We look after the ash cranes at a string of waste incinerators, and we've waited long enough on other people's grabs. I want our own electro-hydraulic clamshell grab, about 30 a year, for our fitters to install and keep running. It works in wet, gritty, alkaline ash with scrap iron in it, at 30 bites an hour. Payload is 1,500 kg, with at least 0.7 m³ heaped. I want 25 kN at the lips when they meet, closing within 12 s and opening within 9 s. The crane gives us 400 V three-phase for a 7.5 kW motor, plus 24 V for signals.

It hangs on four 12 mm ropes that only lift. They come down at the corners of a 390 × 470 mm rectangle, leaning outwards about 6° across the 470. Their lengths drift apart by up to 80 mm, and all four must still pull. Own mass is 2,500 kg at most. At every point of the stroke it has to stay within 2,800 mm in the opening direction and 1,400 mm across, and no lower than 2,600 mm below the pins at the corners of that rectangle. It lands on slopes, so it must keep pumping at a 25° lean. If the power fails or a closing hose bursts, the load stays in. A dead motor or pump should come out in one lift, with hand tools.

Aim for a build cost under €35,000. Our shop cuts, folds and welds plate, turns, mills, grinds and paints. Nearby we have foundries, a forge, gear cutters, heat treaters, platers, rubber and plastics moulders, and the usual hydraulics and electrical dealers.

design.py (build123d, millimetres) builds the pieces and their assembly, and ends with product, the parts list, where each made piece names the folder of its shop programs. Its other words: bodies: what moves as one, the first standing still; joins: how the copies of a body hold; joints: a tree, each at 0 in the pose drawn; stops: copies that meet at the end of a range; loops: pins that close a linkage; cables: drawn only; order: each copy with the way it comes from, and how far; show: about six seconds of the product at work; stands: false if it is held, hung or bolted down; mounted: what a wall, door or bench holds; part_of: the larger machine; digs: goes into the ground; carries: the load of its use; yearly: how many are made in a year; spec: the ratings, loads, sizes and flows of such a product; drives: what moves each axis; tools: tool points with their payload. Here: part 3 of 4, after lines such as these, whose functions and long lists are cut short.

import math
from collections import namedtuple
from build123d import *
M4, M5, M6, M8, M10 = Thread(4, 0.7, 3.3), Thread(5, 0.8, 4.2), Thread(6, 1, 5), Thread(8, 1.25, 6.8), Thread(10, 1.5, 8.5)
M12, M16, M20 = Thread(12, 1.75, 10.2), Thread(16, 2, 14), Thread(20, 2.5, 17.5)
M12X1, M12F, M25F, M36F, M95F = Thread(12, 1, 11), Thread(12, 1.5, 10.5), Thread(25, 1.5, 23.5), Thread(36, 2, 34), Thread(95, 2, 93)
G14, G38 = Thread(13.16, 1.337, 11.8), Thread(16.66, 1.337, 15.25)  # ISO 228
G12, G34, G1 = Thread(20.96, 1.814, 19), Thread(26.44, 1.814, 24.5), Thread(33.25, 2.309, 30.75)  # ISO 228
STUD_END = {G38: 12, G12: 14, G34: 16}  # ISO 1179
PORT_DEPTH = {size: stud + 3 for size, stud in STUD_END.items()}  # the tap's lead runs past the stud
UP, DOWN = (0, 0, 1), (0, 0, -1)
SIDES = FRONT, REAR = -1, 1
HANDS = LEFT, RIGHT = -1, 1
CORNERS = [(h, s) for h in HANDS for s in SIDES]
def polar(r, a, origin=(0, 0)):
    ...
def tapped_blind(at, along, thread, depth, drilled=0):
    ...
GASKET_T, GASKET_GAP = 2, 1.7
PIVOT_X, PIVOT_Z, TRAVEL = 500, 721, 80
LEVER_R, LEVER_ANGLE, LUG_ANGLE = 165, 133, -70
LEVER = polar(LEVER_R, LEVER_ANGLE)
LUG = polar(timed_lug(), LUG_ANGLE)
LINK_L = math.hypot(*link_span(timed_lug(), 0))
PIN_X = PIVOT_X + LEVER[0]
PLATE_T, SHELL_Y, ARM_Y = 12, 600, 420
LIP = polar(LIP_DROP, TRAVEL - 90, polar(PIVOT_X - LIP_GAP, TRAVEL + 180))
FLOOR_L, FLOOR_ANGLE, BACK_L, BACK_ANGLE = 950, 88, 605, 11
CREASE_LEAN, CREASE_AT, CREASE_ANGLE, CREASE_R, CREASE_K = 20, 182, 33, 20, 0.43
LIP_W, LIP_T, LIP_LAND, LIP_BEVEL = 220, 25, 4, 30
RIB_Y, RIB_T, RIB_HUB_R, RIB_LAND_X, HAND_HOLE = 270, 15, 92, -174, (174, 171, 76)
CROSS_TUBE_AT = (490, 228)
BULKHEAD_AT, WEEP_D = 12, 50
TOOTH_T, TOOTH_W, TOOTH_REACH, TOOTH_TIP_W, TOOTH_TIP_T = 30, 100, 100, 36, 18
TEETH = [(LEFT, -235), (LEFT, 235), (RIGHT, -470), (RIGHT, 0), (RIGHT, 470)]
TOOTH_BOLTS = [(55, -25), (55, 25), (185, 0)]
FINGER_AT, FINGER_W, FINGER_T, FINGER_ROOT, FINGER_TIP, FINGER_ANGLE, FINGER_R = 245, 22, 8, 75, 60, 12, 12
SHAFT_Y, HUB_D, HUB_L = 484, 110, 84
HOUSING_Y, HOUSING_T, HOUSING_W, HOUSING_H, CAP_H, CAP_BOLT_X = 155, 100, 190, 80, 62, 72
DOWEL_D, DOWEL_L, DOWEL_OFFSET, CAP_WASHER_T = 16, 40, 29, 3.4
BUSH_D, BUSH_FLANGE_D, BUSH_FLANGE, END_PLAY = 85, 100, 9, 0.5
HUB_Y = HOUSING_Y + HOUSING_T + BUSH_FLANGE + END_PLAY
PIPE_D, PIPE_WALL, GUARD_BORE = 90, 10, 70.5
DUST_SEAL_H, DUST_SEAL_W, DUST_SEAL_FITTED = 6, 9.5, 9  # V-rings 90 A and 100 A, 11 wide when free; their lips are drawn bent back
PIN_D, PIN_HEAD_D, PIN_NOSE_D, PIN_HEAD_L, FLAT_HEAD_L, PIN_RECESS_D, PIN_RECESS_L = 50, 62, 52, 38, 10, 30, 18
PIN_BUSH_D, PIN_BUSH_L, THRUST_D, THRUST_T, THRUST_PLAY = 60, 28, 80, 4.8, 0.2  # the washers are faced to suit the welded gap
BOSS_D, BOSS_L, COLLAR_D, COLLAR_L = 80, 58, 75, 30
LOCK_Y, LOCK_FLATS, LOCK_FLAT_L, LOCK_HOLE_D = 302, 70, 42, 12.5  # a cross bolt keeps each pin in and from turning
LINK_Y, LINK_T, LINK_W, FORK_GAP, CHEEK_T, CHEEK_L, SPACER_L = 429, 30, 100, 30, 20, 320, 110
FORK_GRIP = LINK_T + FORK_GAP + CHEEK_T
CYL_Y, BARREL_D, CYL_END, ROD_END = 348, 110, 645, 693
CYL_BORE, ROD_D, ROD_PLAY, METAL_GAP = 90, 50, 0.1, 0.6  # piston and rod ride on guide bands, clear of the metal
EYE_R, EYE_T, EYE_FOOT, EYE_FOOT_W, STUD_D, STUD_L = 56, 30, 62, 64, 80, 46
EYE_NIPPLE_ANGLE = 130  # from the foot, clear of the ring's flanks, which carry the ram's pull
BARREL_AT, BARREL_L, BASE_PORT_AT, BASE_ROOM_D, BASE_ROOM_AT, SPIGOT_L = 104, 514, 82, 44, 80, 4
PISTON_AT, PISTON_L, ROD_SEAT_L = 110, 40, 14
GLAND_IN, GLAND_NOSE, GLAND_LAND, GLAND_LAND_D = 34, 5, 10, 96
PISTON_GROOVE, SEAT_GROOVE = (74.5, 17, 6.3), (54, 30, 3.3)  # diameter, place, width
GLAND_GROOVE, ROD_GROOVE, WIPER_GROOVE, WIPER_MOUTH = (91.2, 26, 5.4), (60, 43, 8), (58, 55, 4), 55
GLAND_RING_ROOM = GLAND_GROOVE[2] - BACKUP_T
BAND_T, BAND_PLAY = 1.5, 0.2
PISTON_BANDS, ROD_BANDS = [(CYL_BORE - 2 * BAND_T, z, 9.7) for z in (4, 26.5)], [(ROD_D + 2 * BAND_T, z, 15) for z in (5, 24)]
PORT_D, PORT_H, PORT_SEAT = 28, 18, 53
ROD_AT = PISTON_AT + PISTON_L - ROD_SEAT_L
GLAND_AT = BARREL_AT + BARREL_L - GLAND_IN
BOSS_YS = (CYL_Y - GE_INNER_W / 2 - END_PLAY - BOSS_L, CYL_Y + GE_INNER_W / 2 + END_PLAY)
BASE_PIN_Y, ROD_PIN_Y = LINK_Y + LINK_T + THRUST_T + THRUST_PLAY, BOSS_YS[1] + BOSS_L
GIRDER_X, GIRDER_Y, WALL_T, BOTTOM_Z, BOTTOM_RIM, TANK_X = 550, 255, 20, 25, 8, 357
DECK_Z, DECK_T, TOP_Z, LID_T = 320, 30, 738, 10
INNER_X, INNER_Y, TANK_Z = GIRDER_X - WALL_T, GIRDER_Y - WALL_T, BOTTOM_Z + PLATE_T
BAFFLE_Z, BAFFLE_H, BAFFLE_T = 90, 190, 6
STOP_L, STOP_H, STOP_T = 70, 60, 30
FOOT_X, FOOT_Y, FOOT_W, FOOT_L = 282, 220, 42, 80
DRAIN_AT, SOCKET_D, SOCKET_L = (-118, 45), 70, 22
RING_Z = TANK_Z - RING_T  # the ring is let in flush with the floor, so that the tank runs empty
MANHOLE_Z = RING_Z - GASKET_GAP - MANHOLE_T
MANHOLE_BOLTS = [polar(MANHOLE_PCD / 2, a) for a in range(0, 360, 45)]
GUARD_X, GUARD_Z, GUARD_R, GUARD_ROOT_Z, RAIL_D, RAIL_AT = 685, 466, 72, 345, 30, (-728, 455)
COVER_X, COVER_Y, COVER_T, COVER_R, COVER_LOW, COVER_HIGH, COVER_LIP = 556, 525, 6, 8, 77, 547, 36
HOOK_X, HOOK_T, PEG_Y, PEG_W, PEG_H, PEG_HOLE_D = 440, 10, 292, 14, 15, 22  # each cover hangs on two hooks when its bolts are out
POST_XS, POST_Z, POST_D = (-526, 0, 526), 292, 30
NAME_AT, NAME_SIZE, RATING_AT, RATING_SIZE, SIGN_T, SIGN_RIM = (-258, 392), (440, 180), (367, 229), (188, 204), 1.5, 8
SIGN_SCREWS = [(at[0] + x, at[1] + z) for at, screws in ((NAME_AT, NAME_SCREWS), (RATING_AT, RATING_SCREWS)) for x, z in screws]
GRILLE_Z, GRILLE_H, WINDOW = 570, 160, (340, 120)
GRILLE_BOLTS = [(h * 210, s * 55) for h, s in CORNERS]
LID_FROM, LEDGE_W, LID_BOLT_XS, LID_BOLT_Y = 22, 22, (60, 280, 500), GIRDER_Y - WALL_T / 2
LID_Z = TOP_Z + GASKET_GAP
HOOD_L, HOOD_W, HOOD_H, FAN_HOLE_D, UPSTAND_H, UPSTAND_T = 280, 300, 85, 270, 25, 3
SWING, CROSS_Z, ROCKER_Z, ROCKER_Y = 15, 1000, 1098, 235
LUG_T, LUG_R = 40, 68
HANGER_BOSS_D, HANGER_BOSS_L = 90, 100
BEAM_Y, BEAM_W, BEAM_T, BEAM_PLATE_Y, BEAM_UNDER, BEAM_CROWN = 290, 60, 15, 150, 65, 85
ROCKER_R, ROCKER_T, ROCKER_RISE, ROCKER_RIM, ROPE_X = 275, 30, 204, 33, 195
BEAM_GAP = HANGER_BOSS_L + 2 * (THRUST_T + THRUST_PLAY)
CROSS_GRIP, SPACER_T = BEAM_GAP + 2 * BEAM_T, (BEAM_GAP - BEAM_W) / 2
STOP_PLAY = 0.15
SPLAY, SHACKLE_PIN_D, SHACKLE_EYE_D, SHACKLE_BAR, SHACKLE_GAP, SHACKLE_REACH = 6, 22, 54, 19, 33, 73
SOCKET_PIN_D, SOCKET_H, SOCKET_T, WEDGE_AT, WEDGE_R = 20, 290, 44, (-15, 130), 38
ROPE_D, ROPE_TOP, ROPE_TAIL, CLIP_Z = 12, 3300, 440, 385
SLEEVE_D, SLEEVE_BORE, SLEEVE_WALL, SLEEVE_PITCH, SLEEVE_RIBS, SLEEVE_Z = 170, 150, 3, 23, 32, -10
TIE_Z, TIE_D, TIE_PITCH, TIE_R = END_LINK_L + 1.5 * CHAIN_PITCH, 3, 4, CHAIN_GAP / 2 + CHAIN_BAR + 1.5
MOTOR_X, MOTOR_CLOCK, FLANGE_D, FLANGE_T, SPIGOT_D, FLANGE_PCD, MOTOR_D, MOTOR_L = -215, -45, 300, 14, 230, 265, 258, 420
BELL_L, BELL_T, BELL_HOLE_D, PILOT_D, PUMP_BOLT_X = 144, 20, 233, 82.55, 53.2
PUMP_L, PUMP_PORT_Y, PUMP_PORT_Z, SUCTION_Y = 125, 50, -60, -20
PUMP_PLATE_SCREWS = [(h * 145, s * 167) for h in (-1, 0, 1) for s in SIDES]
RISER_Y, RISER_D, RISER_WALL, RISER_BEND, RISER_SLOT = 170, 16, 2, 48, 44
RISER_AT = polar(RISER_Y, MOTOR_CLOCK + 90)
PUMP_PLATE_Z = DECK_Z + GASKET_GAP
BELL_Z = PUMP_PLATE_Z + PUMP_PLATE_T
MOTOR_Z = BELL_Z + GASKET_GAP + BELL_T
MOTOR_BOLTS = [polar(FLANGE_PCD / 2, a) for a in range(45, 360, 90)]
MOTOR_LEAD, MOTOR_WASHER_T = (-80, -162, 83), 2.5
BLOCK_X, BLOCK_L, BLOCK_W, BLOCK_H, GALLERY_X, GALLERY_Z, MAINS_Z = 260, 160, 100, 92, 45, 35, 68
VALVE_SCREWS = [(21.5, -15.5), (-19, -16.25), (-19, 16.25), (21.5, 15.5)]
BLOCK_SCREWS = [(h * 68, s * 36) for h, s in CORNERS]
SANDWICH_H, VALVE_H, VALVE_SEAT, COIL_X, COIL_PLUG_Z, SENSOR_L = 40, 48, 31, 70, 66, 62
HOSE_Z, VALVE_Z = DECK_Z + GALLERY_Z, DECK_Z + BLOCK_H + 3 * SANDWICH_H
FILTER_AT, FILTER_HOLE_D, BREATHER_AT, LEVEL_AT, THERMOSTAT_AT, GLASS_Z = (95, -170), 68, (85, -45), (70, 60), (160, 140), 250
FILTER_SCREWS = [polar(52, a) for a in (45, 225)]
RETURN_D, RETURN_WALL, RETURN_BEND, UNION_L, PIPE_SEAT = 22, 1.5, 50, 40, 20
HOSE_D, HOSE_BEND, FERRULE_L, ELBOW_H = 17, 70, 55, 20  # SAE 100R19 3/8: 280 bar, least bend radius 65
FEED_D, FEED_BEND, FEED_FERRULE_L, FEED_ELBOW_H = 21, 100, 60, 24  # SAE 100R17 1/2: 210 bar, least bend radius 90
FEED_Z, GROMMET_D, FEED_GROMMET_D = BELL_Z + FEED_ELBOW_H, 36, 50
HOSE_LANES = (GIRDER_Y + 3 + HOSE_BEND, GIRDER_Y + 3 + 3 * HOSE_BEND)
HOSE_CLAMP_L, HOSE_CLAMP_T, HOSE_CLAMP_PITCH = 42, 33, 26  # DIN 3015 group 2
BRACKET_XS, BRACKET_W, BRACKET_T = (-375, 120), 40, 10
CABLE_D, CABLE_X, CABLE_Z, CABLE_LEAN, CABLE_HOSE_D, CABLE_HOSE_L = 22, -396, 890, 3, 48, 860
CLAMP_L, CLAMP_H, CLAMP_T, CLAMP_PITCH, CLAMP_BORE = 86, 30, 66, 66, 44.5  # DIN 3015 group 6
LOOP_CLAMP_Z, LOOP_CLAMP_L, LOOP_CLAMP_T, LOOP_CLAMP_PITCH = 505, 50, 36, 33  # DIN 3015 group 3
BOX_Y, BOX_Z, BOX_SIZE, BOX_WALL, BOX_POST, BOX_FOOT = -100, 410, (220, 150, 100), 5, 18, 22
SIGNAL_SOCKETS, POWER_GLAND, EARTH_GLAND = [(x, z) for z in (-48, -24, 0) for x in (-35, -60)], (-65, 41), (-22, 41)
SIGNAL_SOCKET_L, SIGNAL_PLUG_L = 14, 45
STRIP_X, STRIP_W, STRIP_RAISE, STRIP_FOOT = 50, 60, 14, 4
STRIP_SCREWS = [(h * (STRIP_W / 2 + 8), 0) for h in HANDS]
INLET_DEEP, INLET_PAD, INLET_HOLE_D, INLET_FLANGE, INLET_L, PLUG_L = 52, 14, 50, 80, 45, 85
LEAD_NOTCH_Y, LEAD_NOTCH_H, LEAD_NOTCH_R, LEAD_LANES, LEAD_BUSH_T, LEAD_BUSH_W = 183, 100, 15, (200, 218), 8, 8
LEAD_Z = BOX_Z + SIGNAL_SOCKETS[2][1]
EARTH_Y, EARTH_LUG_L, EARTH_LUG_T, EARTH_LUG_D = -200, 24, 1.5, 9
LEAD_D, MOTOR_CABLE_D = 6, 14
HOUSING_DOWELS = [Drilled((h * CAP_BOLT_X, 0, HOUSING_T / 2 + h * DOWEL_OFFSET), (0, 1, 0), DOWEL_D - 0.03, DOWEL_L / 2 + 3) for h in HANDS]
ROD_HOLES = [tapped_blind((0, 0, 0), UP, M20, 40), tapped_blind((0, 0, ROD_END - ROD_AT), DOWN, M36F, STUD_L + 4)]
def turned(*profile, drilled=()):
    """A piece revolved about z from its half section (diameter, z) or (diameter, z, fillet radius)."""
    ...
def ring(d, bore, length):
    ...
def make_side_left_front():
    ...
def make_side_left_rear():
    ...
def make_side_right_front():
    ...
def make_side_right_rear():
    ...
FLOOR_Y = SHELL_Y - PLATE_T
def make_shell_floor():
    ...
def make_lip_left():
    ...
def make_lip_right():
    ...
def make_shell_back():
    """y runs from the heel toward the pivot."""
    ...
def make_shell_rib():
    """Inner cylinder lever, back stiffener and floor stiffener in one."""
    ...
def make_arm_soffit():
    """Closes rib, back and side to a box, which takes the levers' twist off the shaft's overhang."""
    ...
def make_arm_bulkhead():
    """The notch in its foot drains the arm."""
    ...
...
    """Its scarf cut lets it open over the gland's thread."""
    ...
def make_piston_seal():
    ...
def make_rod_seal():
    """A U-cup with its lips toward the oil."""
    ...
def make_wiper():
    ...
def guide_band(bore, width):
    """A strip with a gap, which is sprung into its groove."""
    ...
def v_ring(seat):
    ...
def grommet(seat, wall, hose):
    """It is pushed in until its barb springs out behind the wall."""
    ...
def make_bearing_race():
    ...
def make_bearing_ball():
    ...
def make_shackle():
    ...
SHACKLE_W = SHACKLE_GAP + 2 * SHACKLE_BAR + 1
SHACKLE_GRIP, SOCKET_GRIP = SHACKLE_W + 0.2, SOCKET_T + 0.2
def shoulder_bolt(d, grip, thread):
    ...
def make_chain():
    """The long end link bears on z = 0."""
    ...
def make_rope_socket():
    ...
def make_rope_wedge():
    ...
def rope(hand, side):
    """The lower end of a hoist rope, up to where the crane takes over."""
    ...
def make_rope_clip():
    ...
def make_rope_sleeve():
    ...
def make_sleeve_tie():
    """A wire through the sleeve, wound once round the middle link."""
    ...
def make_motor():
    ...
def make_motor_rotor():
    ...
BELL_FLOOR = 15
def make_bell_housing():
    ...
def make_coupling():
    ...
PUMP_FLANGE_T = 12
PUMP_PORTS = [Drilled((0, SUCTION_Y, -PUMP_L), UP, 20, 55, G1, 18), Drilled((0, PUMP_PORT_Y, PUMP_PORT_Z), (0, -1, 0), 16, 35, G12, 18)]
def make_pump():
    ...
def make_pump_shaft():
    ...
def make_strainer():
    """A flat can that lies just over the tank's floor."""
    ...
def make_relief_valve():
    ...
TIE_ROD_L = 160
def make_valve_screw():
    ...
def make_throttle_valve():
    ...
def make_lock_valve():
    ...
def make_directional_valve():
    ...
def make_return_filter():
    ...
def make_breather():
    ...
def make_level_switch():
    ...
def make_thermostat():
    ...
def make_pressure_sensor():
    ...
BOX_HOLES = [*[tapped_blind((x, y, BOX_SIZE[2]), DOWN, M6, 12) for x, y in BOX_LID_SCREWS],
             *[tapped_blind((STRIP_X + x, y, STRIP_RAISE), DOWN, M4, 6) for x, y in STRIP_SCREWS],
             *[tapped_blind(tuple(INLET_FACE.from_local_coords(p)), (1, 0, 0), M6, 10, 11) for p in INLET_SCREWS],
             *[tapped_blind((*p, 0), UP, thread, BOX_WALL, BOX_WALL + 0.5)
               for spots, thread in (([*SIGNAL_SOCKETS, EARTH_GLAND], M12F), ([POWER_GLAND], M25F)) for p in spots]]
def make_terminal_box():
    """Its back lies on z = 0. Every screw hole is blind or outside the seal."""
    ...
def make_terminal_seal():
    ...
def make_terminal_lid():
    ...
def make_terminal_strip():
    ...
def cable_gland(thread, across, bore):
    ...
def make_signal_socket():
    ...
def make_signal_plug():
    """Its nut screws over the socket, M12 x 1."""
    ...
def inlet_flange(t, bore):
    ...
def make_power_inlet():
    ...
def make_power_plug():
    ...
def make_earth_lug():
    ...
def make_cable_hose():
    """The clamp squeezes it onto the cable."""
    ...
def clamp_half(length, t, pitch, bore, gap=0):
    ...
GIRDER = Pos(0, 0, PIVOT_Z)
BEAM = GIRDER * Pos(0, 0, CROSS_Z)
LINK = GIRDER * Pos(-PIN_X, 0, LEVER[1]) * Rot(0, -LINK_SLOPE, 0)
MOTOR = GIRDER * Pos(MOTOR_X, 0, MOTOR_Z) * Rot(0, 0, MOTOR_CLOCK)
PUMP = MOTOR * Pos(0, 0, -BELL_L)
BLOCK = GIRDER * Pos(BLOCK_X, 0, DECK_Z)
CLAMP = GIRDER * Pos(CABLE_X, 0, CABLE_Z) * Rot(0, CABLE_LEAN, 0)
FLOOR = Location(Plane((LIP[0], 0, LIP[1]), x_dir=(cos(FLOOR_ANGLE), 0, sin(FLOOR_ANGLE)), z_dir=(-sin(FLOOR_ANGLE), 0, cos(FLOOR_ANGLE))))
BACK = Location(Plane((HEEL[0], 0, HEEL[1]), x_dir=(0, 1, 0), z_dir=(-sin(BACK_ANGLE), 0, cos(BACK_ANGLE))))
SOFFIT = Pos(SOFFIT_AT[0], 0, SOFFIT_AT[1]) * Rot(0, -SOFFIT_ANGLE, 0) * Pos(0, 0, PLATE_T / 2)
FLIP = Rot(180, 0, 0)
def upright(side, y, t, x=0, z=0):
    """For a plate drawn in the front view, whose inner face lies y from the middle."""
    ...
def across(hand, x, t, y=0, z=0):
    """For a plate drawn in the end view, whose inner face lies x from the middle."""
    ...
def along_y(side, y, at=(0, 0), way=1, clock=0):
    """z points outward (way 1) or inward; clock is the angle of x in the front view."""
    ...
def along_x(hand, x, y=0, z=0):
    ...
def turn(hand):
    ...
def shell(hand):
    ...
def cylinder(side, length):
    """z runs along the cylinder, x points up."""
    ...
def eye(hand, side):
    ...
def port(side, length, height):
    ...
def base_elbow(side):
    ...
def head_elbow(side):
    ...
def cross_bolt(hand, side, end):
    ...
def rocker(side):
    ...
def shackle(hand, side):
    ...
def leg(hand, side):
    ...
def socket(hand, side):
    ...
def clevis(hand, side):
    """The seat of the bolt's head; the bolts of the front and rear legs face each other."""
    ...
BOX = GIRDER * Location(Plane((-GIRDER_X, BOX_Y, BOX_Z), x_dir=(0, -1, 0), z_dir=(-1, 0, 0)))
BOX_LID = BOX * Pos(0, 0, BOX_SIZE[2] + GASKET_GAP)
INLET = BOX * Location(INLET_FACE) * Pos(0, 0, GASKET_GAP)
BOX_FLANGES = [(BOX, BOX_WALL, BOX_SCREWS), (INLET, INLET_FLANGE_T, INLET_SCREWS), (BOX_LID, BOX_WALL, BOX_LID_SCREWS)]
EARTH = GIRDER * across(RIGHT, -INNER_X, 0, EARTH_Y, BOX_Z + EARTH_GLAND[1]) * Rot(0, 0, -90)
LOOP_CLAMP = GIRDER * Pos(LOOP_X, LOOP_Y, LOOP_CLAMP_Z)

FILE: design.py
FINGER = shell(LEFT) * along_y(FRONT, FLOOR_Y, polar(8, TRAVEL, polar(FINGER_AT, TRAVEL + 90, LIP)), -1, TRAVEL + 180)
CAP_WASHERS = [GIRDER * Pos(h * PIVOT_X + k * CAP_BOLT_X, s * (HOUSING_Y + HOUSING_T / 2), -CAP_H) * FLIP for h, s in CORNERS for k in HANDS]
FORK_PINS = [LINK * along_y(s, LINK_Y + LINK_T + END_PLAY, (LINK_L, 0), clock=90) for s in SIDES] + [
    GIRDER * along_y(s, ROCKER_Y + FORK_GRIP / 2 + END_PLAY, (0, ROCKER_Z), clock=90) for s in SIDES]
CROSS_PINS = [BEAM * along_x(LEFT, CROSS_GRIP / 2 + END_PLAY) * Rot(0, 0, 90)]
BASE_PINS = [GIRDER * along_y(s, BASE_PIN_Y, (-PIN_X, LEVER[1]), clock=270 - LEVER_ANGLE) for s in SIDES]
ROD_PINS = [GIRDER * along_y(s, ROD_PIN_Y, (PIN_X, LEVER[1]), clock=90 + LEVER_ANGLE) for s in SIDES]
PINS = [(place, sizes, way) for places, sizes in ((FORK_PINS, FORK_PIN), (CROSS_PINS, CROSS_PIN), (BASE_PINS, BASE_PIN), (ROD_PINS, ROD_PIN))
        for place, way in zip(places, SIDES * 2)]
COLLARS = [place * Pos(0, 0, COLLAR_L / 2 - sizes.bolt) * FLIP * Rot(0, 0, 90) for place, sizes, _ in PINS[:len(FORK_PINS + CROSS_PINS)]]
PIN_BOLTS = [place * Pos(0, 0, -sizes.bolt) * Rot(-way * 90, 0, 0) * Pos(0, 0, LOCK_FLATS / 2) for place, sizes, way in PINS]
PIN_BUSHES = [p * Pos(0, 0, -PIN_BUSH_L / 2) for p in (
    *[LINK * along_y(s, LINK_Y + LINK_T / 2) for s in SIDES], *[shell(RIGHT) * along_y(s, ARM_Y - PLATE_T / 2, LUG) for s in SIDES],
    *[rocker(s) * along_y(s, 0) for s in SIDES], *[BEAM * along_x(h, (HANGER_BOSS_L - PIN_BUSH_L) / 2) for h in HANDS])]
THRUST_WASHERS = [LINK * along_y(s, y) for s in SIDES for y in (ROD_PIN_Y, BASE_PIN_Y - THRUST_T)] + [
    rocker(s) * along_y(face, FORK_GRIP / 2 - CHEEK_T - THRUST_T) for s in SIDES for face in SIDES] + [
    BEAM * along_x(h, BEAM_GAP / 2 - THRUST_T) for h in HANDS]
NIPPLES = [*[place * Pos(0, 0, sizes.head - PIN_RECESS_L) for place, sizes, _ in PINS],
           *[GIRDER * Pos(h * PIVOT_X, s * (HOUSING_Y + HOUSING_T / 2), -CAP_H) * FLIP for h, s in CORNERS],
           *[eye(h, s) * Rot(0, 0, EYE_NIPPLE_ANGLE) * along_x(RIGHT, EYE_R) for h, s in CORNERS]]
RISER_ADAPTERS = [PUMP * along_y(REAR, PUMP_PORT_Y, (0, PUMP_PORT_Z)), MOTOR * Pos(0, RISER_Y, PUMP_PLATE_Z - MOTOR_Z) * FLIP]
RETURN_ADAPTERS = [BLOCK * along_y(FRONT, BLOCK_W / 2, (0, MAINS_Z)), GIRDER * Pos(*FILTER_AT, DECK_Z) * along_x(RIGHT, FILTER_PORT_X, 0, MAINS_Z)]
FEED_ELBOWS = [GIRDER * Pos(MOTOR_X, 0, BELL_Z) * Pos(*RISER_AT), BLOCK * along_y(REAR, BLOCK_W / 2, (0, MAINS_Z), clock=180)]
HOSE_CLAMPS = [GIRDER * across(0, 0, 0, s * y, HOSE_Z) * Pos(0, 0, x) for s in SIDES for x in BRACKET_XS for y in HOSE_LANES]

if __name__ == "__main__":
    def at(piece, places):
        return [place * piece for place in places]

    assembly = Compound(children=[
        GIRDER * Pos(0, 0, BOTTOM_Z) * make_bottom_plate(),  # Bottom plate-1
        *at(make_side_wall(), [GIRDER * upright(s, INNER_Y, WALL_T) for s in SIDES]),  # Side wall
        GIRDER * across(LEFT, TANK_X - PLATE_T, PLATE_T) * make_tank_end(),  # Tank end-1
        GIRDER * across(RIGHT, TANK_X - PLATE_T, PLATE_T) * make_gauge_end(),  # Gauge end-1

        GIRDER * across(RIGHT, 0, BAFFLE_T) * make_baffle(),  # Baffle-1
        GIRDER * Pos(0, 0, DECK_Z - DECK_T) * make_deck(),  # Deck-1
        GIRDER * across(LEFT, INNER_X, WALL_T) * make_inlet_wall(),  # Inlet wall-1
        GIRDER * across(RIGHT, INNER_X, WALL_T) * make_end_wall(),  # End wall-1
        BEAM * across(0, 0, LUG_T) * make_hanger_plate(),  # Hanger plate-1
        BEAM * along_x(RIGHT, -HANGER_BOSS_L / 2) * make_hanger_boss(),  # Hanger boss-1
        *at(make_lid_ledge(), [GIRDER * Pos(h * (LUG_T + LEDGE_W) / 2, 0, TOP_Z - LID_T) for h in HANDS]),  # Lid ledge
        *at(make_hose_bracket(), [GIRDER * Pos(x, 0, HOSE_Z - HOSE_CLAMP_T / 2 - BRACKET_T) * turn(s) for s in SIDES for x in BRACKET_XS]),  # Hose bracket
        *at(make_cover_hook(), [GIRDER * Pos(h * HOOK_X, 0, COVER_HIGH - COVER_T) * turn(s) * across(0, 0, HOOK_T) for s in SIDES for h in HANDS]),  # Cover hook
        *at(make_bearing_housing(), [shell(h) * upright(h * s, HOUSING_Y, HOUSING_T) for h, s in CORNERS]),  # Bearing housing
        *at(make_stop_pad(), [GIRDER * upright(s, GIRDER_Y, STOP_T, h * (PIVOT_X + RIB_LAND_X - STOP_PLAY - STOP_L / 2), LEVER[1]) for h, s in CORNERS]),  # Stop pad
        *at(make_foot_pad(), [GIRDER * Pos(h * FOOT_X, s * FOOT_Y, BOTTOM_Z - PLATE_T) for h, s in CORNERS]),  # Foot pad
        *at(make_cover_post(), [GIRDER * along_y(s, GIRDER_Y, (x, POST_Z)) for s in SIDES for x in POST_XS]),  # Cover post
        GIRDER * upright(FRONT, RAIL_L / 2, PLATE_T) * make_plug_guard(),  # Plug guard-1
        GIRDER * upright(REAR, RAIL_L / 2, PLATE_T) * make_cable_guard(),  # Cable guard-1
        GIRDER * along_y(FRONT, RAIL_L / 2, RAIL_AT, -1) * make_guard_rail(),  # Guard rail-1
        GIRDER * Pos(0, 0, RING_Z) * make_manhole_ring(),  # Manhole ring-1
        GIRDER * Pos(0, 0, RING_Z - GASKET_T) * make_manhole_gasket(),  # Manhole gasket-1
        GIRDER * Pos(0, 0, MANHOLE_Z) * make_manhole_cover(),  # Manhole cover-1
        *at(hex_bolt(12, 25), [GIRDER * Pos(x, y, MANHOLE_Z) * FLIP for x, y in MANHOLE_BOLTS]),  # Manhole bolt
        GIRDER * Pos(*DRAIN_AT, MANHOLE_Z) * FLIP * make_drain_socket(),  # Drain socket-1
        GIRDER * Pos(*DRAIN_AT, MANHOLE_Z - SOCKET_L) * FLIP * make_drain_plug(),  # Drain plug-1
        GIRDER * along_x(RIGHT, TANK_X, 0, GLASS_Z) * with_hexagon(turned(*shank(G34.d, 11), (22, 0), (22, 10), (0, 11)), 32, 0, 9),  # Sight glass-1

        *at(make_bearing_cap(), [shell(h) * upright(h * s, HOUSING_Y, HOUSING_T) for h, s in CORNERS]),  # Bearing cap
        *at(make_cap_dowel(), [shell(h) * upright(h * s, HOUSING_Y, HOUSING_T) * Pos(d.at) * Rot(90, 0, 0) for h, s in CORNERS for d in HOUSING_DOWELS]),  # Cap dowel
        *at(ring(30.7, 21.4, CAP_WASHER_T), CAP_WASHERS),  # Cap washer
        *at(hex_bolt(20, 90), [p * Pos(0, 0, CAP_WASHER_T) for p in CAP_WASHERS]),  # Cap bolt
        *at(make_shell_bush(), [shell(h) * along_y(h * s, HOUSING_Y, clock=-90) for h, s in CORNERS]),  # Shell bush
        *at(make_shaft_guard(), [shell(h) * along_y(FRONT, GUARD_L / 2, way=-1) for h in HANDS]),  # Shaft guard
        *at(v_ring(PIPE_D), [shell(h) * along_y(h * s, HOUSING_Y - DUST_SEAL_FITTED) for h, s in CORNERS]),  # Dust seal
        *at(v_ring(BUSH_FLANGE_D), [shell(h) * along_y(h * s, HUB_Y - DUST_SEAL_FITTED) for h, s in CORNERS]),  # Hub seal
        *at(make_shell_shaft(), [shell(h) * along_y(REAR, 0) for h in HANDS]),  # Shell shaft
        *at(hex_bolt(16, 130), [cross_bolt(h, s, -1) for h, s in CORNERS]),  # Cross bolt
        *at(lock_nut(16), [cross_bolt(h, s, 1) for h, s in CORNERS]),  # Cross nut

        shell(LEFT) * upright(REAR, ARM_Y - PLATE_T, PLATE_T) * Rot(0, 0, -CREASE_LEAN) * make_side_left_front(),  # Side left front-1
        shell(LEFT) * upright(FRONT, ARM_Y - PLATE_T, PLATE_T) * Rot(0, 0, -CREASE_LEAN) * make_side_left_rear(),  # Side left rear-1
        shell(RIGHT) * upright(FRONT, ARM_Y - PLATE_T, PLATE_T) * Rot(0, 0, -CREASE_LEAN) * make_side_right_front(),  # Side right front-1
        shell(RIGHT) * upright(REAR, ARM_Y - PLATE_T, PLATE_T) * Rot(0, 0, -CREASE_LEAN) * make_side_right_rear(),  # Side right rear-1
        *at(make_shell_floor(), [shell(h) * FLOOR for h in HANDS]),  # Shell floor
        shell(LEFT) * FLOOR * make_lip_left(),  # Lip left-1
        shell(RIGHT) * FLOOR * make_lip_right(),  # Lip right-1
        *at(make_shell_back(), [shell(h) * BACK for h in HANDS]),  # Shell back
        *at(make_shell_rib(), [shell(h) * upright(h * s, RIB_Y, RIB_T) for h, s in CORNERS]),  # Shell rib
        *at(make_cross_tube(), [shell(h) * along_y(FRONT, RIB_Y, CROSS_TUBE_AT, -1) for h in HANDS]),  # Cross tube
        *at(make_arm_soffit(), [shell(h) * SOFFIT * Rot(90 - 90 * h * s, 0, 0) * Pos(0, 0, -PLATE_T / 2) for h, s in CORNERS]),  # Arm soffit
        *at(make_arm_bulkhead(), [shell(h) * BACK * Pos(h * s * (RIB_Y + RIB_T + ARM_Y - PLATE_T) / 2, BACK_L - BULKHEAD_AT) * Rot(90, 0, 0) for h, s in CORNERS]),  # Arm bulkhead
        *at(make_inner_hub(), [shell(h) * along_y(h * s, HUB_Y) for h, s in CORNERS]),  # Inner hub
        *at(make_outer_hub(), [shell(h) * along_y(h * s, SHAFT_Y - HUB_L) for h, s in CORNERS]),  # Outer hub
        *at(make_lock_boss(), [shell(h) * along_y(h * s, BOSS_YS[0], LEVER, clock=LEVER_ANGLE) for h, s in CORNERS]),  # Lock boss
        *at(make_lever_boss(), [shell(h) * along_y(h * s, BOSS_YS[1], LEVER) for h, s in CORNERS]),  # Lever boss
        *at(make_lug_boss(), PIN_BUSHES[2:4]),  # Lug boss
        FINGER * make_guide_finger(),  # Guide finger-1
        *at(make_tooth(), [shell(h) * FLOOR * Pos(0, y, -TOOTH_T) for h, y in TEETH]),  # Tooth
        *at(hex_bolt(16, 75), [shell(h) * FLOOR * Pos(x, mid + y, LIP_T) for h, mid in TEETH for x, y in TOOTH_BOLTS]),  # Tooth bolt
        *at(lock_nut(16), [shell(h) * FLOOR * Pos(x, mid + y, -TOOTH_T) * FLIP for h, mid in TEETH for x, y in TOOTH_BOLTS]),  # Tooth nut

        *at(make_link_bar(), [LINK * upright(s, LINK_Y, LINK_T) for s in SIDES]),  # Link bar
        *at(make_link_spacer(), [LINK * upright(s, LINK_Y - FORK_GAP, FORK_GAP, LINK_L - CHEEK_L + SPACER_L / 2) for s in SIDES]),  # Link spacer
        *at(make_link_cheek(), [LINK * upright(s, LINK_Y - FORK_GAP - CHEEK_T, CHEEK_T, LINK_L) for s in SIDES]),  # Link cheek
        *at(make_link_rib(), [LINK * Pos(LINK_L - CHEEK_L, s * LINK_Y, s * CHEEK_T / 2) * Rot(90 + 90 * s, 0, 0) for s in SIDES]),  # Link rib
        *at(make_fork_pin(), FORK_PINS),  # Fork pin
        *at(make_cross_pin(), CROSS_PINS),  # Cross pin
        *at(make_base_pin(), BASE_PINS),  # Base pin
        *at(make_rod_pin(), ROD_PINS),  # Rod pin
        *at(make_lock_collar(), COLLARS),  # Lock collar
        *at(hex_bolt(12, 90), PIN_BOLTS),  # Pin bolt
        *at(lock_nut(12), [p * Pos(0, 0, -LOCK_FLATS) * FLIP for p in PIN_BOLTS]),  # Pin nut
        *at(make_pin_bush(), PIN_BUSHES),  # Pin bush
        *at(make_thrust_washer(), THRUST_WASHERS),  # Thrust washer
        *at(make_grease_nipple(), NIPPLES),  # Grease nipple

        *at(make_cylinder_eye(), [eye(h, s) * Pos(0, 0, -EYE_T / 2) for h, s in CORNERS]),  # Cylinder eye
        *at(make_bearing_race(), [eye(h, s) for h, s in CORNERS]),  # Bearing race
        *at(make_bearing_ball(), [eye(h, s) for h, s in CORNERS]),  # Bearing ball
        *at(make_cylinder_base(), [cylinder(s, EYE_FOOT) for s in SIDES]),  # Cylinder base
        *at(make_barrel(), [cylinder(s, BARREL_AT) for s in SIDES]),  # Barrel
        *at(make_port_boss(), [port(s, GLAND_AT, PORT_SEAT) for s in SIDES]),  # Port boss
        *at(make_elbow(), [head_elbow(s) for s in SIDES]),  # Elbow
        *at(make_elbow(), [base_elbow(s) for s in SIDES]),  # Safety elbow
        *at(make_gland(), [cylinder(s, GLAND_AT) for s in SIDES]),  # Gland
        *at(o_ring(91, 3), [cylinder(s, GLAND_AT + GLAND_GROOVE[1] + GLAND_RING_ROOM / 2) for s in SIDES]),  # Gland ring
        *at(make_backup_ring(), [cylinder(s, GLAND_AT + GLAND_GROOVE[1] + GLAND_RING_ROOM) for s in SIDES]),  # Backup ring
        *at(make_rod_seal(), [cylinder(s, GLAND_AT + ROD_GROOVE[1]) for s in SIDES]),  # Rod seal
        *at(make_wiper(), [cylinder(s, GLAND_AT + WIPER_GROOVE[1]) for s in SIDES]),  # Wiper
        *at(guide_band(ROD_D, ROD_BANDS[0][2]), [cylinder(s, GLAND_AT + z + BAND_PLAY / 2) for s in SIDES for _, z, _ in ROD_BANDS]),  # Rod band
        *at(guide_band(*PISTON_BANDS[0][::2]), [cylinder(s, PISTON_AT + z + BAND_PLAY / 2) for s in SIDES for _, z, _ in PISTON_BANDS]),  # Piston band
        *at(make_piston(), [cylinder(s, PISTON_AT) for s in SIDES]),  # Piston
        *at(make_piston_seal(), [cylinder(s, PISTON_AT + PISTON_GROOVE[1]) for s in SIDES]),  # Piston seal
        *at(o_ring(50, 2.5), [cylinder(s, PISTON_AT + SEAT_GROOVE[1] + SEAT_GROOVE[2] / 2) for s in SIDES]),  # Seat ring
        *at(cap_screw(20, 60), [cylinder(s, PISTON_AT) * FLIP for s in SIDES]),  # Piston screw
        *at(make_piston_rod(), [cylinder(s, ROD_AT) for s in SIDES]),  # Piston rod
        *at(make_rod_stud(), [cylinder(s, ROD_END) for s in SIDES]),  # Rod stud

        GIRDER * Pos(MOTOR_X, 0, DECK_Z) * make_plate_gasket(),  # Plate gasket-1
        GIRDER * Pos(MOTOR_X, 0, PUMP_PLATE_Z) * make_pump_plate(),  # Pump plate-1
        *at(cap_screw(12, 45), [GIRDER * Pos(MOTOR_X + x, y, BELL_Z) for x, y in PUMP_PLATE_SCREWS]),  # Plate screw
        MOTOR * Pos(0, 0, BELL_Z - MOTOR_Z) * make_bell_gasket(),  # Bell gasket-1
        MOTOR * make_bell_housing(),  # Bell housing-1
        MOTOR * make_motor(),  # Motor-1
        MOTOR * make_motor_rotor(),  # Motor rotor-1
        MOTOR * make_coupling(),  # Coupling-1
        *at(ring(19.5, 13, MOTOR_WASHER_T), [MOTOR * Pos(x, y, FLANGE_T) for x, y in MOTOR_BOLTS]),  # Motor washer
        *at(cap_screw(12, 55), [MOTOR * Pos(x, y, FLANGE_T + MOTOR_WASHER_T) for x, y in MOTOR_BOLTS]),  # Motor screw
        PUMP * make_pump(),  # Pump-1
        PUMP * make_pump_shaft(),  # Pump shaft-1
        *at(cap_screw(10, 25), [PUMP * Pos(h * PUMP_BOLT_X, 0, -PUMP_FLANGE_T) * FLIP for h in HANDS]),  # Pump screw
        PUMP * Pos(0, SUCTION_Y, -PUMP_L) * FLIP * make_strainer(),  # Strainer-1
        *at(union(G12, 27, RISER_D), RISER_ADAPTERS),  # Riser adapter
        PUMP * across(0, 0, 0, RISER_Y, PUMP_PORT_Z) * make_riser_pipe(),  # Riser pipe-1
        *at(make_feed_elbow(), FEED_ELBOWS),  # Feed elbow
        BLOCK * make_manifold(),  # Manifold-1
        *at(cap_screw(10, 110), [BLOCK * Pos(x, y, BLOCK_H) for x, y in BLOCK_SCREWS]),  # Manifold screw
        BLOCK * Pos(0, 0, BLOCK_H) * make_relief_valve(),  # Relief valve-1
        BLOCK * Pos(0, 0, BLOCK_H + SANDWICH_H) * make_throttle_valve(),  # Throttle valve-1
        BLOCK * Pos(0, 0, BLOCK_H + 2 * SANDWICH_H) * make_lock_valve(),  # Lock valve-1
        GIRDER * Pos(BLOCK_X, 0, VALVE_Z) * make_directional_valve(),  # Directional valve-1
        *at(make_valve_screw(), [GIRDER * Pos(BLOCK_X + x, y, VALVE_Z + VALVE_SEAT) for x, y in VALVE_SCREWS]),  # Valve screw
        *at(make_pressure_sensor(), [BLOCK * along_x(h, BLOCK_L / 2, 0, GALLERY_Z) for h in HANDS]),  # Pressure sensor
        *at(make_adapter(), [BLOCK * along_y(s, BLOCK_W / 2, (h * GALLERY_X, GALLERY_Z)) for h, s in CORNERS]),  # Adapter
        *at(union(G34, 32, RETURN_D), RETURN_ADAPTERS),  # Return adapter
        BLOCK * Pos(0, FILTER_AT[1], MAINS_Z) * make_return_pipe(),  # Return pipe-1
        *at(grommet(GROMMET_D, WALL_T, HOSE_D), [GIRDER * along_y(s, INNER_Y, (BLOCK_X + h * GALLERY_X, HOSE_Z)) for h, s in CORNERS]),  # Grommet
        GIRDER * along_x(RIGHT, -LUG_T / 2, RISER_AT[1], FEED_Z) * grommet(FEED_GROMMET_D, LUG_T, FEED_D),  # Feed grommet-1
        *at(clamp_half(HOSE_CLAMP_L, HOSE_CLAMP_T, HOSE_CLAMP_PITCH, HOSE_D), [p * turn(k) * Pos(0, 0, -CLAMP_H / 2) for k in SIDES for p in HOSE_CLAMPS]),  # Hose clamp
        *at(cap_screw(6, 40), [p * along_y(REAR, HOSE_CLAMP_T / 2, (h * HOSE_CLAMP_PITCH / 2, 0)) for p in HOSE_CLAMPS for h in HANDS]),  # Hose screw
        GIRDER * Pos(*FILTER_AT, DECK_Z) * make_return_filter(),  # Return filter-1
        *at(cap_screw(8, 25), [GIRDER * Pos(*FILTER_AT, DECK_Z) * Pos(x, y, FILTER_FLANGE_T) for x, y in FILTER_SCREWS]),  # Filter screw
        GIRDER * Pos(*BREATHER_AT, DECK_Z) * make_breather(),  # Breather-1
        GIRDER * Pos(*LEVEL_AT, DECK_Z) * make_level_switch(),  # Level switch-1
        GIRDER * Pos(*THERMOSTAT_AT, DECK_Z) * make_thermostat(),  # Thermostat-1

        BOX * make_terminal_box(),  # Terminal box-1
        BOX * Pos(0, 0, BOX_SIZE[2]) * make_terminal_seal(),  # Terminal seal-1
        BOX_LID * make_terminal_lid(),  # Terminal lid-1
        BOX * Pos(STRIP_X, 0, STRIP_RAISE) * make_terminal_strip(),  # Terminal strip-1
        *at(button_screw(8), [BOX * Pos(STRIP_X + x, y, STRIP_RAISE + STRIP_FOOT) for x, y in STRIP_SCREWS]),  # Strip screw
        *at(make_signal_socket(), [BOX * Pos(*p) * FLIP for p in SIGNAL_SOCKETS]),  # Signal socket
        *at(make_signal_plug(), [BOX * Pos(*p) * FLIP for p in SIGNAL_SOCKETS]),  # Signal plug
        BOX * Pos(*POWER_GLAND) * FLIP * cable_gland(M25F, 29, MOTOR_CABLE_D),  # Power gland-1
        BOX * Pos(*EARTH_GLAND) * FLIP * cable_gland(M12F, 15, LEAD_D),  # Earth gland-1
        INLET * Pos(0, 0, -GASKET_GAP) * inlet_flange(GASKET_T, INLET_HOLE_D),  # Inlet seal-1
        INLET * make_power_inlet(),  # Power inlet-1
        INLET * Pos(0, 0, INLET_L) * make_power_plug(),  # Power plug-1
        *at(cap_screw(6, 16), [place * Pos(x, y, t) for place, t, spots in BOX_FLANGES for x, y in spots]),  # Box screw
        GIRDER * upright(FRONT, CLAMP_T / 2, PLATE_T, CABLE_X, CABLE_Z) * make_cable_post(),  # Cable post-1
        *at(clamp_half(CLAMP_L, CLAMP_T, CLAMP_PITCH, CLAMP_BORE, 0.6), [CLAMP * turn(s) * Pos(0, 0, -CLAMP_H / 2) for s in SIDES]),  # Clamp half
        *at(cap_screw(6, 75), [CLAMP * along_y(REAR, CLAMP_T / 2, (h * CLAMP_PITCH / 2, 0)) for h in HANDS]),  # Clamp screw
        CLAMP * Pos(0, 0, -CLAMP_H) * make_cable_hose(),  # Cable hose-1
        *at(clamp_half(LOOP_CLAMP_L, LOOP_CLAMP_T, LOOP_CLAMP_PITCH, CABLE_D), [LOOP_CLAMP * turn(s) * Pos(0, 0, -CLAMP_H / 2) for s in SIDES]),  # Loop clamp
        *at(cap_screw(6, 45), [LOOP_CLAMP * along_y(FRONT, LOOP_CLAMP_T / 2, (h * LOOP_CLAMP_PITCH / 2, 0)) for h in HANDS]),  # Loop screw
        GIRDER * across(0, 0, LEAD_BUSH_T, 0, LEAD_Z) * make_lead_bush(),  # Lead bush-1
        EARTH * make_earth_lug(),  # Earth lug-1
        EARTH * Pos(0, 0, EARTH_LUG_T) * cap_screw(6, 10),  # Earth screw-1

        *at(make_lid_gasket(), [GIRDER * Pos(0, 0, TOP_Z) * turn(h) for h in HANDS]),  # Lid gasket
        GIRDER * Pos(0, 0, LID_Z) * turn(LEFT) * make_motor_lid(),  # Motor lid-1
        GIRDER * Pos(0, 0, LID_Z) * make_valve_lid(),  # Valve lid-1
        GIRDER * Pos(MOTOR_X, 0, LID_Z + LID_T) * make_fan_upstand(),  # Fan upstand-1
        GIRDER * Pos(MOTOR_X, 0, LID_Z + LID_T + HOOD_H) * FLIP * make_fan_hood(),  # Fan hood-1
        *at(hex_bolt(8, 25), [GIRDER * turn(h) * Pos(x, y, LID_Z + LID_T) for h in HANDS for x, y, _ in LID_BOLTS]),  # Lid bolt
        *at(make_grille(), [GIRDER * across(h, GIRDER_X, COVER_T, 0, GRILLE_Z) for h in HANDS]),  # Grille
        *at(hex_bolt(16, 25), [GIRDER * along_x(h, GIRDER_X + COVER_T + 3, y, GRILLE_Z + z) for h in HANDS for y, z in GRILLE_BOLTS]),  # Grille bolt
        *at(ring(30, 17, 3), [GIRDER * along_x(h, GIRDER_X + COVER_T, y, GRILLE_Z + z) for h in HANDS for y, z in GRILLE_BOLTS]),  # Grille washer
        GIRDER * along_y(FRONT, COVER_Y, way=-1, clock=180) * make_front_cover(),  # Front cover-1
        GIRDER * along_y(REAR, COVER_Y, way=-1) * make_rear_cover(),  # Rear cover-1
        *at(hex_bolt(16, 30), [GIRDER * along_y(s, COVER_Y + 3, (x, POST_Z)) for s in SIDES for x in POST_XS]),  # Cover bolt
        *at(ring(30, 17, 3), [GIRDER * along_y(s, COVER_Y, (x, POST_Z)) for s in SIDES for x in POST_XS]),  # Cover washer
        GIRDER * along_y(FRONT, COVER_Y, NAME_AT) * make_name_plate(),  # Name plate-1
        GIRDER * along_y(FRONT, COVER_Y, RATING_AT) * make_rating_plate(),  # Rating plate-1
        *at(button_screw(6), [GIRDER * along_y(FRONT, COVER_Y + SIGN_T, p) for p in SIGN_SCREWS]),  # Sign screw

        *at(make_beam_plate(), [BEAM * across(h, BEAM_GAP / 2, BEAM_T) for h in HANDS]),  # Beam plate
        *at(make_beam_spacer(), [BEAM * turn(s) * across(h * s, BEAM_W / 2, SPACER_T) for h, s in CORNERS]),  # Beam spacer

        *at(make_beam_arm(), [BEAM * turn(s) * across(0, 0, BEAM_W) for s in SIDES]),  # Beam arm
        *at(make_fork_cheek(), [GIRDER * Pos(0, s * ROCKER_Y, ROCKER_Z) * upright(face, FORK_GRIP / 2 - CHEEK_T, CHEEK_T) for s in SIDES for face in SIDES]),  # Fork cheek
        *at(make_rocker(), [rocker(s) * upright(0, 0, ROCKER_T) for s in SIDES]),  # Rocker
        *at(make_shackle(), [shackle(h, s) for h, s in CORNERS]),  # Shackle
        *at(shoulder_bolt(SHACKLE_PIN_D, SHACKLE_GRIP, M20), [shackle(h, s) * along_y(FRONT, SHACKLE_W / 2) for h, s in CORNERS]),  # Shackle pin
        *at(lock_nut(20), [shackle(h, s) * along_y(REAR, SHACKLE_GRIP - SHACKLE_W / 2) for h, s in CORNERS]),  # Shackle nut
        *at(make_chain(), [leg(h, s) for h, s in CORNERS]),  # Chain
        *at(make_rope_socket(), [socket(h, s) for h, s in CORNERS]),  # Rope socket
        *at(make_rope_wedge(), [socket(h, s) for h, s in CORNERS]),  # Rope wedge
        *at(shoulder_bolt(SOCKET_PIN_D, SOCKET_GRIP, M16), [clevis(h, s) for h, s in CORNERS]),  # Clevis pin
        *at(lock_nut(16), [clevis(h, s) * Pos(0, 0, -SOCKET_GRIP) * FLIP for h, s in CORNERS]),  # Clevis nut
        socket(LEFT, FRONT) * rope(LEFT, FRONT),  # Rope front left-1
        socket(LEFT, REAR) * rope(LEFT, REAR),  # Rope rear left-1
        socket(RIGHT, FRONT) * rope(RIGHT, FRONT),  # Rope front right-1
        socket(RIGHT, REAR) * rope(RIGHT, REAR),  # Rope rear right-1
        *at(make_rope_clip(), [socket(h, s) * Pos(0, 0, CLIP_Z) for h, s in CORNERS]),  # Rope clip
        *at(make_rope_sleeve(), [leg(h, s) * Pos(0, 0, SLEEVE_Z) for h, s in CORNERS]),  # Rope sleeve
        *at(make_sleeve_tie(), [leg(h, s) * Pos(0, 0, TIE_Z) for h, s in CORNERS]),  # Sleeve tie
    ])


# ---------------------------------------------------------------- the product

def copies(name, first, last=None):
    """Copies first to last of a piece; with one number, 1 to that number."""
    return [f"{name}-{k}" for k in (range(first, last + 1) if last else range(1, first + 1))]


def each(k, *names):
    return [f"{name}-{k}" for name in names]


def spot(place, x=0, y=0, z=0):
    return list((place * Pos(x, y, z)).position)


def heading(place, way=UP):
    return list(Vector(spot(place, *way)) - place.position)


def thread(kind, z0, z1, male):
    return {"male": male, "d": kind.d, "pitch": kind.pitch, "from": [0, 0, z0], "to": [0, 0, z1]}


def tapped(holes):
    return [{"male": False, "d": h.thread.d, "pitch": h.thread.pitch, "from": list(h.at), "to": list(Vector(h.at) + Vector(h.along) * h.tapped)}
            for h in holes if h.thread]


YELLOW = "#d8d21a paint"
S235, S355, WEAR, ALLOY, BRONZE, NBR = "mild steel S235", "structural steel S355", "wear steel 450 HB", "alloy steel 42CrMo4", "phosphor bronze", "rubber NBR"
MADE = [
    (S355, YELLOW, "Bottom plate", "Side wall", "Tank end", "Gauge end", "Baffle", "Deck", "Inlet wall", "End wall", "Hanger plate", "Bearing housing",
     "Stop pad", "Foot pad", "Cover post", "Plug guard", "Guard rail", "Manhole ring", "Manhole cover", "Drain socket", "Bearing cap", "Shaft guard",
     "Shell back", "Shell rib", "Cross tube", "Inner hub", "Outer hub", "Lock boss", "Lever boss", "Lug boss", "Link bar", "Link spacer", "Link cheek", "Link rib",
     "Cylinder eye", "Cylinder base", "Barrel", "Port boss", "Rod stud", "Beam plate", "Beam spacer", "Beam arm", "Fork cheek", "Rocker",
     "Side left front", "Side left rear", "Side right front", "Side right rear", "Arm soffit", "Arm bulkhead", "Guide finger", "Cable guard",
     "Hanger boss", "Lock collar", "Pump plate"),
    (S235, YELLOW, "Cable post", "Motor lid", "Valve lid", "Fan hood", "Grille", "Front cover", "Rear cover",
     "Lid ledge", "Hose bracket", "Cover hook", "Fan upstand"),
    (S235, "zinc steel", "Riser pipe", "Return pipe"),
    (WEAR, YELLOW, "Shell floor", "Lip left", "Lip right", "Tooth"),
    (ALLOY, YELLOW, "Shell shaft", "Fork pin", "Cross pin", "Base pin", "Rod pin"),
    (BRONZE, "bronze", "Shell bush", "Pin bush", "Thrust washer"),
    (NBR, "black rubber", "Manhole gasket", "Bell gasket", "Plate gasket", "Lid gasket", "Lead bush"),
    ("ductile iron", YELLOW, "Gland"), ("ductile iron", "steel", "Piston"), ("hardened shaft steel", "chrome", "Piston rod"),
    ("steel C45", "blackened steel", "Manifold"),
    ("stainless steel 304", "stainless steel", "Name plate"), ("aluminium 5052-H32", "white paint", "Rating plate")]
PIECES = {name: {"folder": name.lower().replace(" ", "_"), "material": material, "finish": finish} for material, finish, *names in MADE for name in names}
for name in ("Fork pin", "Cross pin", "Base pin", "Rod pin"):
    PIECES[name]["inside"] = "blackened steel"
PIECES["Barrel"]["threads"] = [thread(M95F, BARREL_L - GLAND_LAND, BARREL_L - GLAND_IN, False)]
PIECES["Gland"]["threads"] = [thread(M95F, GLAND_NOSE, GLAND_RELIEF[1], True)]
PIECES["Piston rod"]["threads"] = tapped(ROD_HOLES)
PIECES["Rod stud"]["threads"] = [thread(M36F, -STUD_L, STUD_RELIEF[1], True)]
PIECES.update({name: {"bought": standard} for name, standard in {
    "Piston screw": "ISO4762 M20x60", "Motor screw": "ISO4762 M12x55", "Pump screw": "ISO4762 M10x25", "Manifold screw": "ISO4762 M10x110",
    "Filter screw": "ISO4762 M8x25", "Box screw": "ISO4762 M6x16", "Clamp screw": "ISO4762 M6x75",
    "Loop screw": "ISO4762 M6x45", "Earth screw": "ISO4762 M6x10", "Plate screw": "ISO4762 M12x45", "Hose screw": "ISO4762 M6x40",
    "Sign screw": "ISO7380 M4x6", "Strip screw": "ISO7380 M4x8"}.items()})
PIECES.update({name: {"bought": standard, "finish": YELLOW} for name, standard in {
    "Manhole bolt": "ISO4017 M12x25", "Cap bolt": "ISO4017 M20x90", "Lid bolt": "ISO4017 M8x25", "Grille bolt": "ISO4017 M16x25",
    "Grille washer": "ISO7089 M16", "Cover bolt": "ISO4017 M16x30", "Cover washer": "ISO7089 M16"}.items()})

MOTOR_UNIT = "induction motor IEC 132M B5, 400 V 7.5 kW, 4 poles, class F, IP55"
PUMP_UNIT = "gear pump 22 cm3, SAE A, 210 bar, rear inlet, with pilot seal for wet mounting"
BEARING_UNIT = "spherical plain bearing GE 50 ES-2RS"
SHACKLE_UNIT = "chain shackle 19 mm, 4.75 t, with shoulder bolt and lock nut"
SOCKET_UNIT = "wedge socket for 12 mm wire rope, with shoulder bolt and lock nut"
BOX_UNIT = "cast aluminium terminal box 220 x 150 x 105, IP66, with screwed lid"
PLUG_UNIT = "plug and flange inlet, 13 poles, 400 V 32 A, IP67"
for name, bought, material, finish, grams, *threads in [
        ("Cap dowel", "hardened dowel pin ISO 8734 16 m6 x 40", "steel", "steel", 62),
        ("Cap washer", "wedge-locking washer pair 21.4 x 30.7 x 3.4", "steel", YELLOW, 9),
        ("Motor washer", "wedge-locking washer pair 13 x 19.5 x 2.5", "steel", "zinc steel", 3),
        *[(f"{name} bolt", f"hexagon bolt ISO 4014 M{t.d} x {length}, class 10.9", "steel", YELLOW, grams, thread(t, 2 * t.d + 6 - length, -length, True))
          for name, t, length, grams in (("Tooth", M16, 75, 147), ("Cross", M16, 130, 233), ("Pin", M12, 90, 92))],
        *[(f"{name} nut", f"all-metal lock nut ISO 7042 M{t.d}, class 10", "steel", YELLOW, grams, thread(t, 0, t.d, False))
          for name, t, grams in (("Tooth", M16, 36), ("Cross", M16, 36), ("Pin", M12, 16))],
        ("Grease nipple", "grease nipple DIN 71412 A G1/4", "steel", "zinc steel", 14, thread(G14, 0, -8, True)),
        ("Drain plug", "magnetic drain plug DIN 908 G1 with seal", "steel", YELLOW, 130, thread(G1, 0, -16, True)),
        ("Sight glass", "oil level sight glass G3/4 with seal", "brass", "brass", 45, thread(G34, 0, -11, True)),
        ("Dust seal", "axial dust seal, V-ring 90", NBR, "black rubber", 15),
        ("Hub seal", "axial dust seal, V-ring 100", NBR, "black rubber", 17),
        ("Bearing race", BEARING_UNIT, "steel", "blackened steel", 250),
        ("Bearing ball", BEARING_UNIT, "steel", "blackened steel", 310),
        ("Gland ring", "ORING 91x3", NBR, "black rubber", 3),
        ("Backup ring", "split back-up ring 91.2 x 96 x 1.4", "PTFE", "white plastic", 2),
        ("Seat ring", "ORING 50x2.5", NBR, "black rubber", 1),
        ("Rod seal", "polyurethane U-cup rod seal 50 x 60 x 8", "TPU", "blue plastic", 6),
        ("Wiper", "polyurethane rod wiper 50 x 58 x 4, with standing lip", "TPU", "blue plastic", 4),
        ("Rod band", "split guide band 50 x 53 x 15", "phenolic laminate", "brown plastic", 5),
        ("Piston band", "split guide band 87 x 90 x 9.7", "phenolic laminate", "brown plastic", 5),
        ("Piston seal", "polyurethane piston seal ISO 7425-1 90 x 74.5 x 6.3", "TPU", "blue plastic", 14),
        ("Elbow", "adjustable hose elbow G3/8 with seal, 315 bar", "steel", "zinc steel", 170, thread(G38, 0, -STUD_END[G38], True)),
        ("Safety elbow", "adjustable hose elbow G3/8 with seal and hose-burst insert, 315 bar, shuts at 35 l/min", "steel", "zinc steel", 190,
         thread(G38, 0, -STUD_END[G38], True)),
        ("Feed elbow", "adjustable hose elbow G1/2 with seal, 250 bar", "steel", "zinc steel", 260, thread(G12, 0, -STUD_END[G12], True)),
        ("Adapter", "hose adapter G3/8 with seal, 315 bar", "steel", "zinc steel", 130, thread(G38, 0, -STUD_END[G38], True)),
        ("Riser adapter", "cutting-ring stud coupling 16 S, G1/2 with seal", "steel", "zinc steel", 130, thread(G12, 0, -STUD_END[G12], True)),
        ("Return adapter", "cutting-ring stud coupling 22 L, G3/4 with seal", "steel", "zinc steel", 170, thread(G34, 0, -STUD_END[G34], True)),
        ("Grommet", "slit hose grommet 18 x 36 x 20", NBR, "black rubber", 26),
        ("Feed grommet", "slit hose grommet 22 x 50 x 40", NBR, "black rubber", 90),
        ("Hose clamp", "pipe clamp half DIN 3015, 17 mm", "PP", "black plastic", 12),
        ("Motor", MOTOR_UNIT, "cast iron", "#5b7484 paint", 50000),
        ("Motor rotor", MOTOR_UNIT, "steel", "steel", 22000),
        ("Bell housing", "bell housing VDMA 24561 300 x 144, SAE A", "aluminium", "aluminium", 3900,
         *tapped([tapped_blind((h * PUMP_BOLT_X, 0, -BELL_L), UP, M10, BELL_FLOOR) for h in HANDS])),
        ("Coupling", "jaw coupling size 28, 95 N m, keyed bores 38 and 19.05 with set screws", "steel", "steel", 1600),
        ("Pump", PUMP_UNIT, "cast iron", "dark grey paint", 4800, *tapped(PUMP_PORTS)),
        ("Pump shaft", PUMP_UNIT, "steel", "steel", 580),
        ("Strainer", "flat suction strainer G1, 130 across, 125 um, 50 l/min", "stainless steel", "stainless steel", 380, thread(G1, 0, -15, True)),
        ("Relief valve", "sandwich relief valve ISO 4401-03, set to 126 bar", "cast iron", "blackened steel", 1200),
        ("Valve screw", "tie rod M5 x 160 with socket sleeve nut, for a stack of three sandwich valves", "steel", "blackened steel", 30,
         thread(M5, 12 - TIE_ROD_L, -TIE_ROD_L, True)),
        ("Throttle valve", "sandwich double throttle check valve ISO 4401-03, meter-out", "cast iron", "blackened steel", 900),
        ("Lock valve", "sandwich double pilot-operated check valve ISO 4401-03", "cast iron", "blackened steel", 1200),
        ("Directional valve", "4/3 solenoid valve ISO 4401-03, spring-centred, open centre, 24 V 30 W", "cast iron", "#30507a paint", 2000),
        ("Return filter", "tank-top return filter G3/4, 10 um, 60 l/min, with seal", "aluminium", "aluminium", 1100,
         *tapped([tapped_blind((FILTER_PORT_X, 0, MAINS_Z), (-1, 0, 0), G34, PORT_DEPTH[G34])])),
        ("Breather", "pressurising filler breather G3/4, 10 um, opens at 0.35 bar", "steel", "zinc steel", 220, thread(G34, 0, -14, True)),
        ("Level switch", "float level switch G3/4, 24 V", "brass", "brass", 260, thread(G34, 0, -14, True)),
        ("Thermostat", "oil temperature switch G1/2, 24 V, 70 and 80 C", "brass", "brass", 280, thread(G12, 0, -14, True)),
        ("Pressure sensor", "pressure sensor G1/4, 400 bar, 24 V, 4 to 20 mA", "stainless steel", "stainless steel", 110, thread(G14, 0, -11, True)),
        ("Terminal box", BOX_UNIT, "aluminium", "light grey paint", 2000, *tapped(BOX_HOLES)),
        ("Terminal lid", BOX_UNIT, "aluminium", "light grey paint", 440),
        ("Terminal seal", "lid seal 220 x 150 x 2", NBR, "black rubber", 12),
        ("Inlet seal", "flange seal 80 x 80 x 2", NBR, "black rubber", 10),
        ("Terminal strip", "lever terminal block, 13 poles, 400 V 32 A", "PA6 V0", "grey plastic", 220),
        ("Signal socket", "keyed panel socket M12, 4 poles, 24 V 4 A, IP67, with leads", "brass", "nickel", 18, thread(M12F, 0, -8, True),
         thread(M12X1, 4, SIGNAL_SOCKET_L, True)),
        ("Signal plug", "keyed moulded plug M12, 4 poles, 24 V 4 A, IP67", "PA6 V0", "black plastic", 14, thread(M12X1, 6, SIGNAL_SOCKET_L, False)),
        ("Earth gland", "cable gland M12 x 1.5 for 6 mm cable", "brass", "nickel", 14, thread(M12F, 0, -8, True)),
        ("Earth lug", "serrated earth ring terminal 6.4 for 6 mm2", "copper", "tin", 4),
        ("Power gland", "cable gland M25 x 1.5 for 14 mm cable", "brass", "nickel", 55, thread(M25F, 0, -8, True)),
        ("Power inlet", PLUG_UNIT, "PA6-GF30 V0", "black plastic", 650),
        ("Power plug", PLUG_UNIT, "PA6-GF30 V0", "black plastic", 350),
        ("Clamp half", "pipe clamp half DIN 3015, 44.5 mm", "PP", "black plastic", 45),
        ("Loop clamp", "pipe clamp half DIN 3015, 22 mm", "PP", "black plastic", 14),
        ("Cable hose", "cable protection hose 22 x 48", "rubber CR", "black rubber", 1600),
        ("Shackle", SHACKLE_UNIT, "steel", "blackened steel", 900),
        ("Shackle pin", SHACKLE_UNIT, "steel", "blackened steel", 290, thread(M20, -SHACKLE_GRIP, -SHACKLE_GRIP - M20.d - 4, True)),
        ("Shackle nut", SHACKLE_UNIT, "steel", "blackened steel", 70, thread(M20, 0, M20.d, False)),
        ("Chain", "lifting chain 16 x 48, grade 80, four links and an end link 16 x 120 x 70", "steel", "blackened steel", 1700),
        ("Rope socket", SOCKET_UNIT, "cast steel", YELLOW, 5500),
        ("Rope wedge", SOCKET_UNIT, "cast steel", YELLOW, 750),
        ("Clevis pin", SOCKET_UNIT, "steel", "zinc steel", 170, thread(M16, -SOCKET_GRIP, -SOCKET_GRIP - M16.d - 4, True)),
        ("Clevis nut", SOCKET_UNIT, "steel", "zinc steel", 36, thread(M16, 0, M16.d, False)),
        *[(f"Rope {s} {h}", f"{s} {h} hoist rope, 12 mm steel wire 6 x 36", "steel", "blackened steel", 1300) for s in ("front", "rear") for h in ("left", "right")],
        ("Rope clip", "piggyback wedge socket clip 12 mm", "steel", "zinc steel", 280),
        ("Rope sleeve", "clear ribbed PVC duct hose 150 x 740", "PVC", "clear", 1900),
        ("Sleeve tie", "stainless lashing wire 3 mm", "stainless steel", "stainless steel", 12)]:
    PIECES[name] = {"bought": bought, "material": material, "finish": finish, "grams": grams, **({"threads": threads} if threads else {})}
for name in ("Sleeve tie", "Rod band", "Piston band", "Backup ring"):
    PIECES[name]["flexible"] = True

HAND_NAME, SIDE_NAME = dict(zip(HANDS, ("left", "right"))), dict(zip(SIDES, ("front", "rear")))
NUMBER = {-1: 1, 1: 2}
PLUS_X, MINUS_X, PLUS_Y, MINUS_Y = (1, 0, 0), (-1, 0, 0), (0, 1, 0), (0, -1, 0)
CYLINDER_PINS, CAP_NIPPLES, EYE_NIPPLES = 5, 9, 13
BODIES, JOINS, JOINTS, LOOPS, STOPS, GROUPS = {"girder": ["Bottom plate-1"]}, [], [], [], [], {}


def corner(hand, side):
    return CORNERS.index((hand, side)) + 1


def join(kind, piece, *others):
    JOINS.extend([piece, other, kind] for other in others)


def put(what, way, travel, **more):
    return {"put": [what] if isinstance(what, str) else what, "from": list(way), "travel": travel, **more}


def steer(what, *moves):
    """Puts something in along several straight moves, which are listed from its place outward."""
    return {"put": [what] if isinstance(what, str) else what, "path": [list(move) for move in moves]}


def aside(group):
    return {"group": group, "steps": GROUPS[group]}


def fit(group, way, travel):
    """Builds a group aside, then puts it in."""
    return aside(group), put("@" + group, way, travel)


def bolt_pin(k):
    """The nuts of the cylinder pins lie toward the hubs, and come in from the side and from below."""
    place, nut = PIN_BOLTS[k - 1], f"Pin nut-{k}"
    inward = -math.copysign(40, place.position.X)
    return put(f"Pin bolt-{k}", heading(place), 95), (
        steer(nut, heading(place, (0, 0, -22)), (inward, 0, -37), (0, 0, -800)) if k > CYLINDER_PINS else put(nut, heading(place, DOWN), 25))


def hinge(name, on, at, axis, limits=None, **more):
    JOINTS.append({"name": name, "type": "hinge", "on": on, "moves": name, "at": at, "axis": list(axis), **({"range": limits} if limits else {}), **more})


# Bolts and screws are of grade 10.9. Those without a locking nut or washer, the glands and the rod studs
# are set with medium thread locker, which isn't listed as a join
# Girder and lids: MAG fillet welds, oil-tight round the tank. The bay above the deck is ventilated and drains through the deck's ends.
# The tank's air cushion takes up the rods' oil behind the breather's valve, so that none is lost when the grab lies tilted.
GUARDS = each(1, "Plug guard", "Cable guard")
join("weld", "Bottom plate-1", "Manhole ring-1", "Tank end-1", "Gauge end-1", *copies("Foot pad", 4), *copies("Bearing housing", 4))
join("weld", "Deck-1", "Tank end-1", "Gauge end-1", "Hanger plate-1", "Inlet wall-1", "End wall-1")
join("weld", "Tank end-1", *copies("Bearing housing", 2))
join("weld", "Gauge end-1", *copies("Bearing housing", 3, 4))
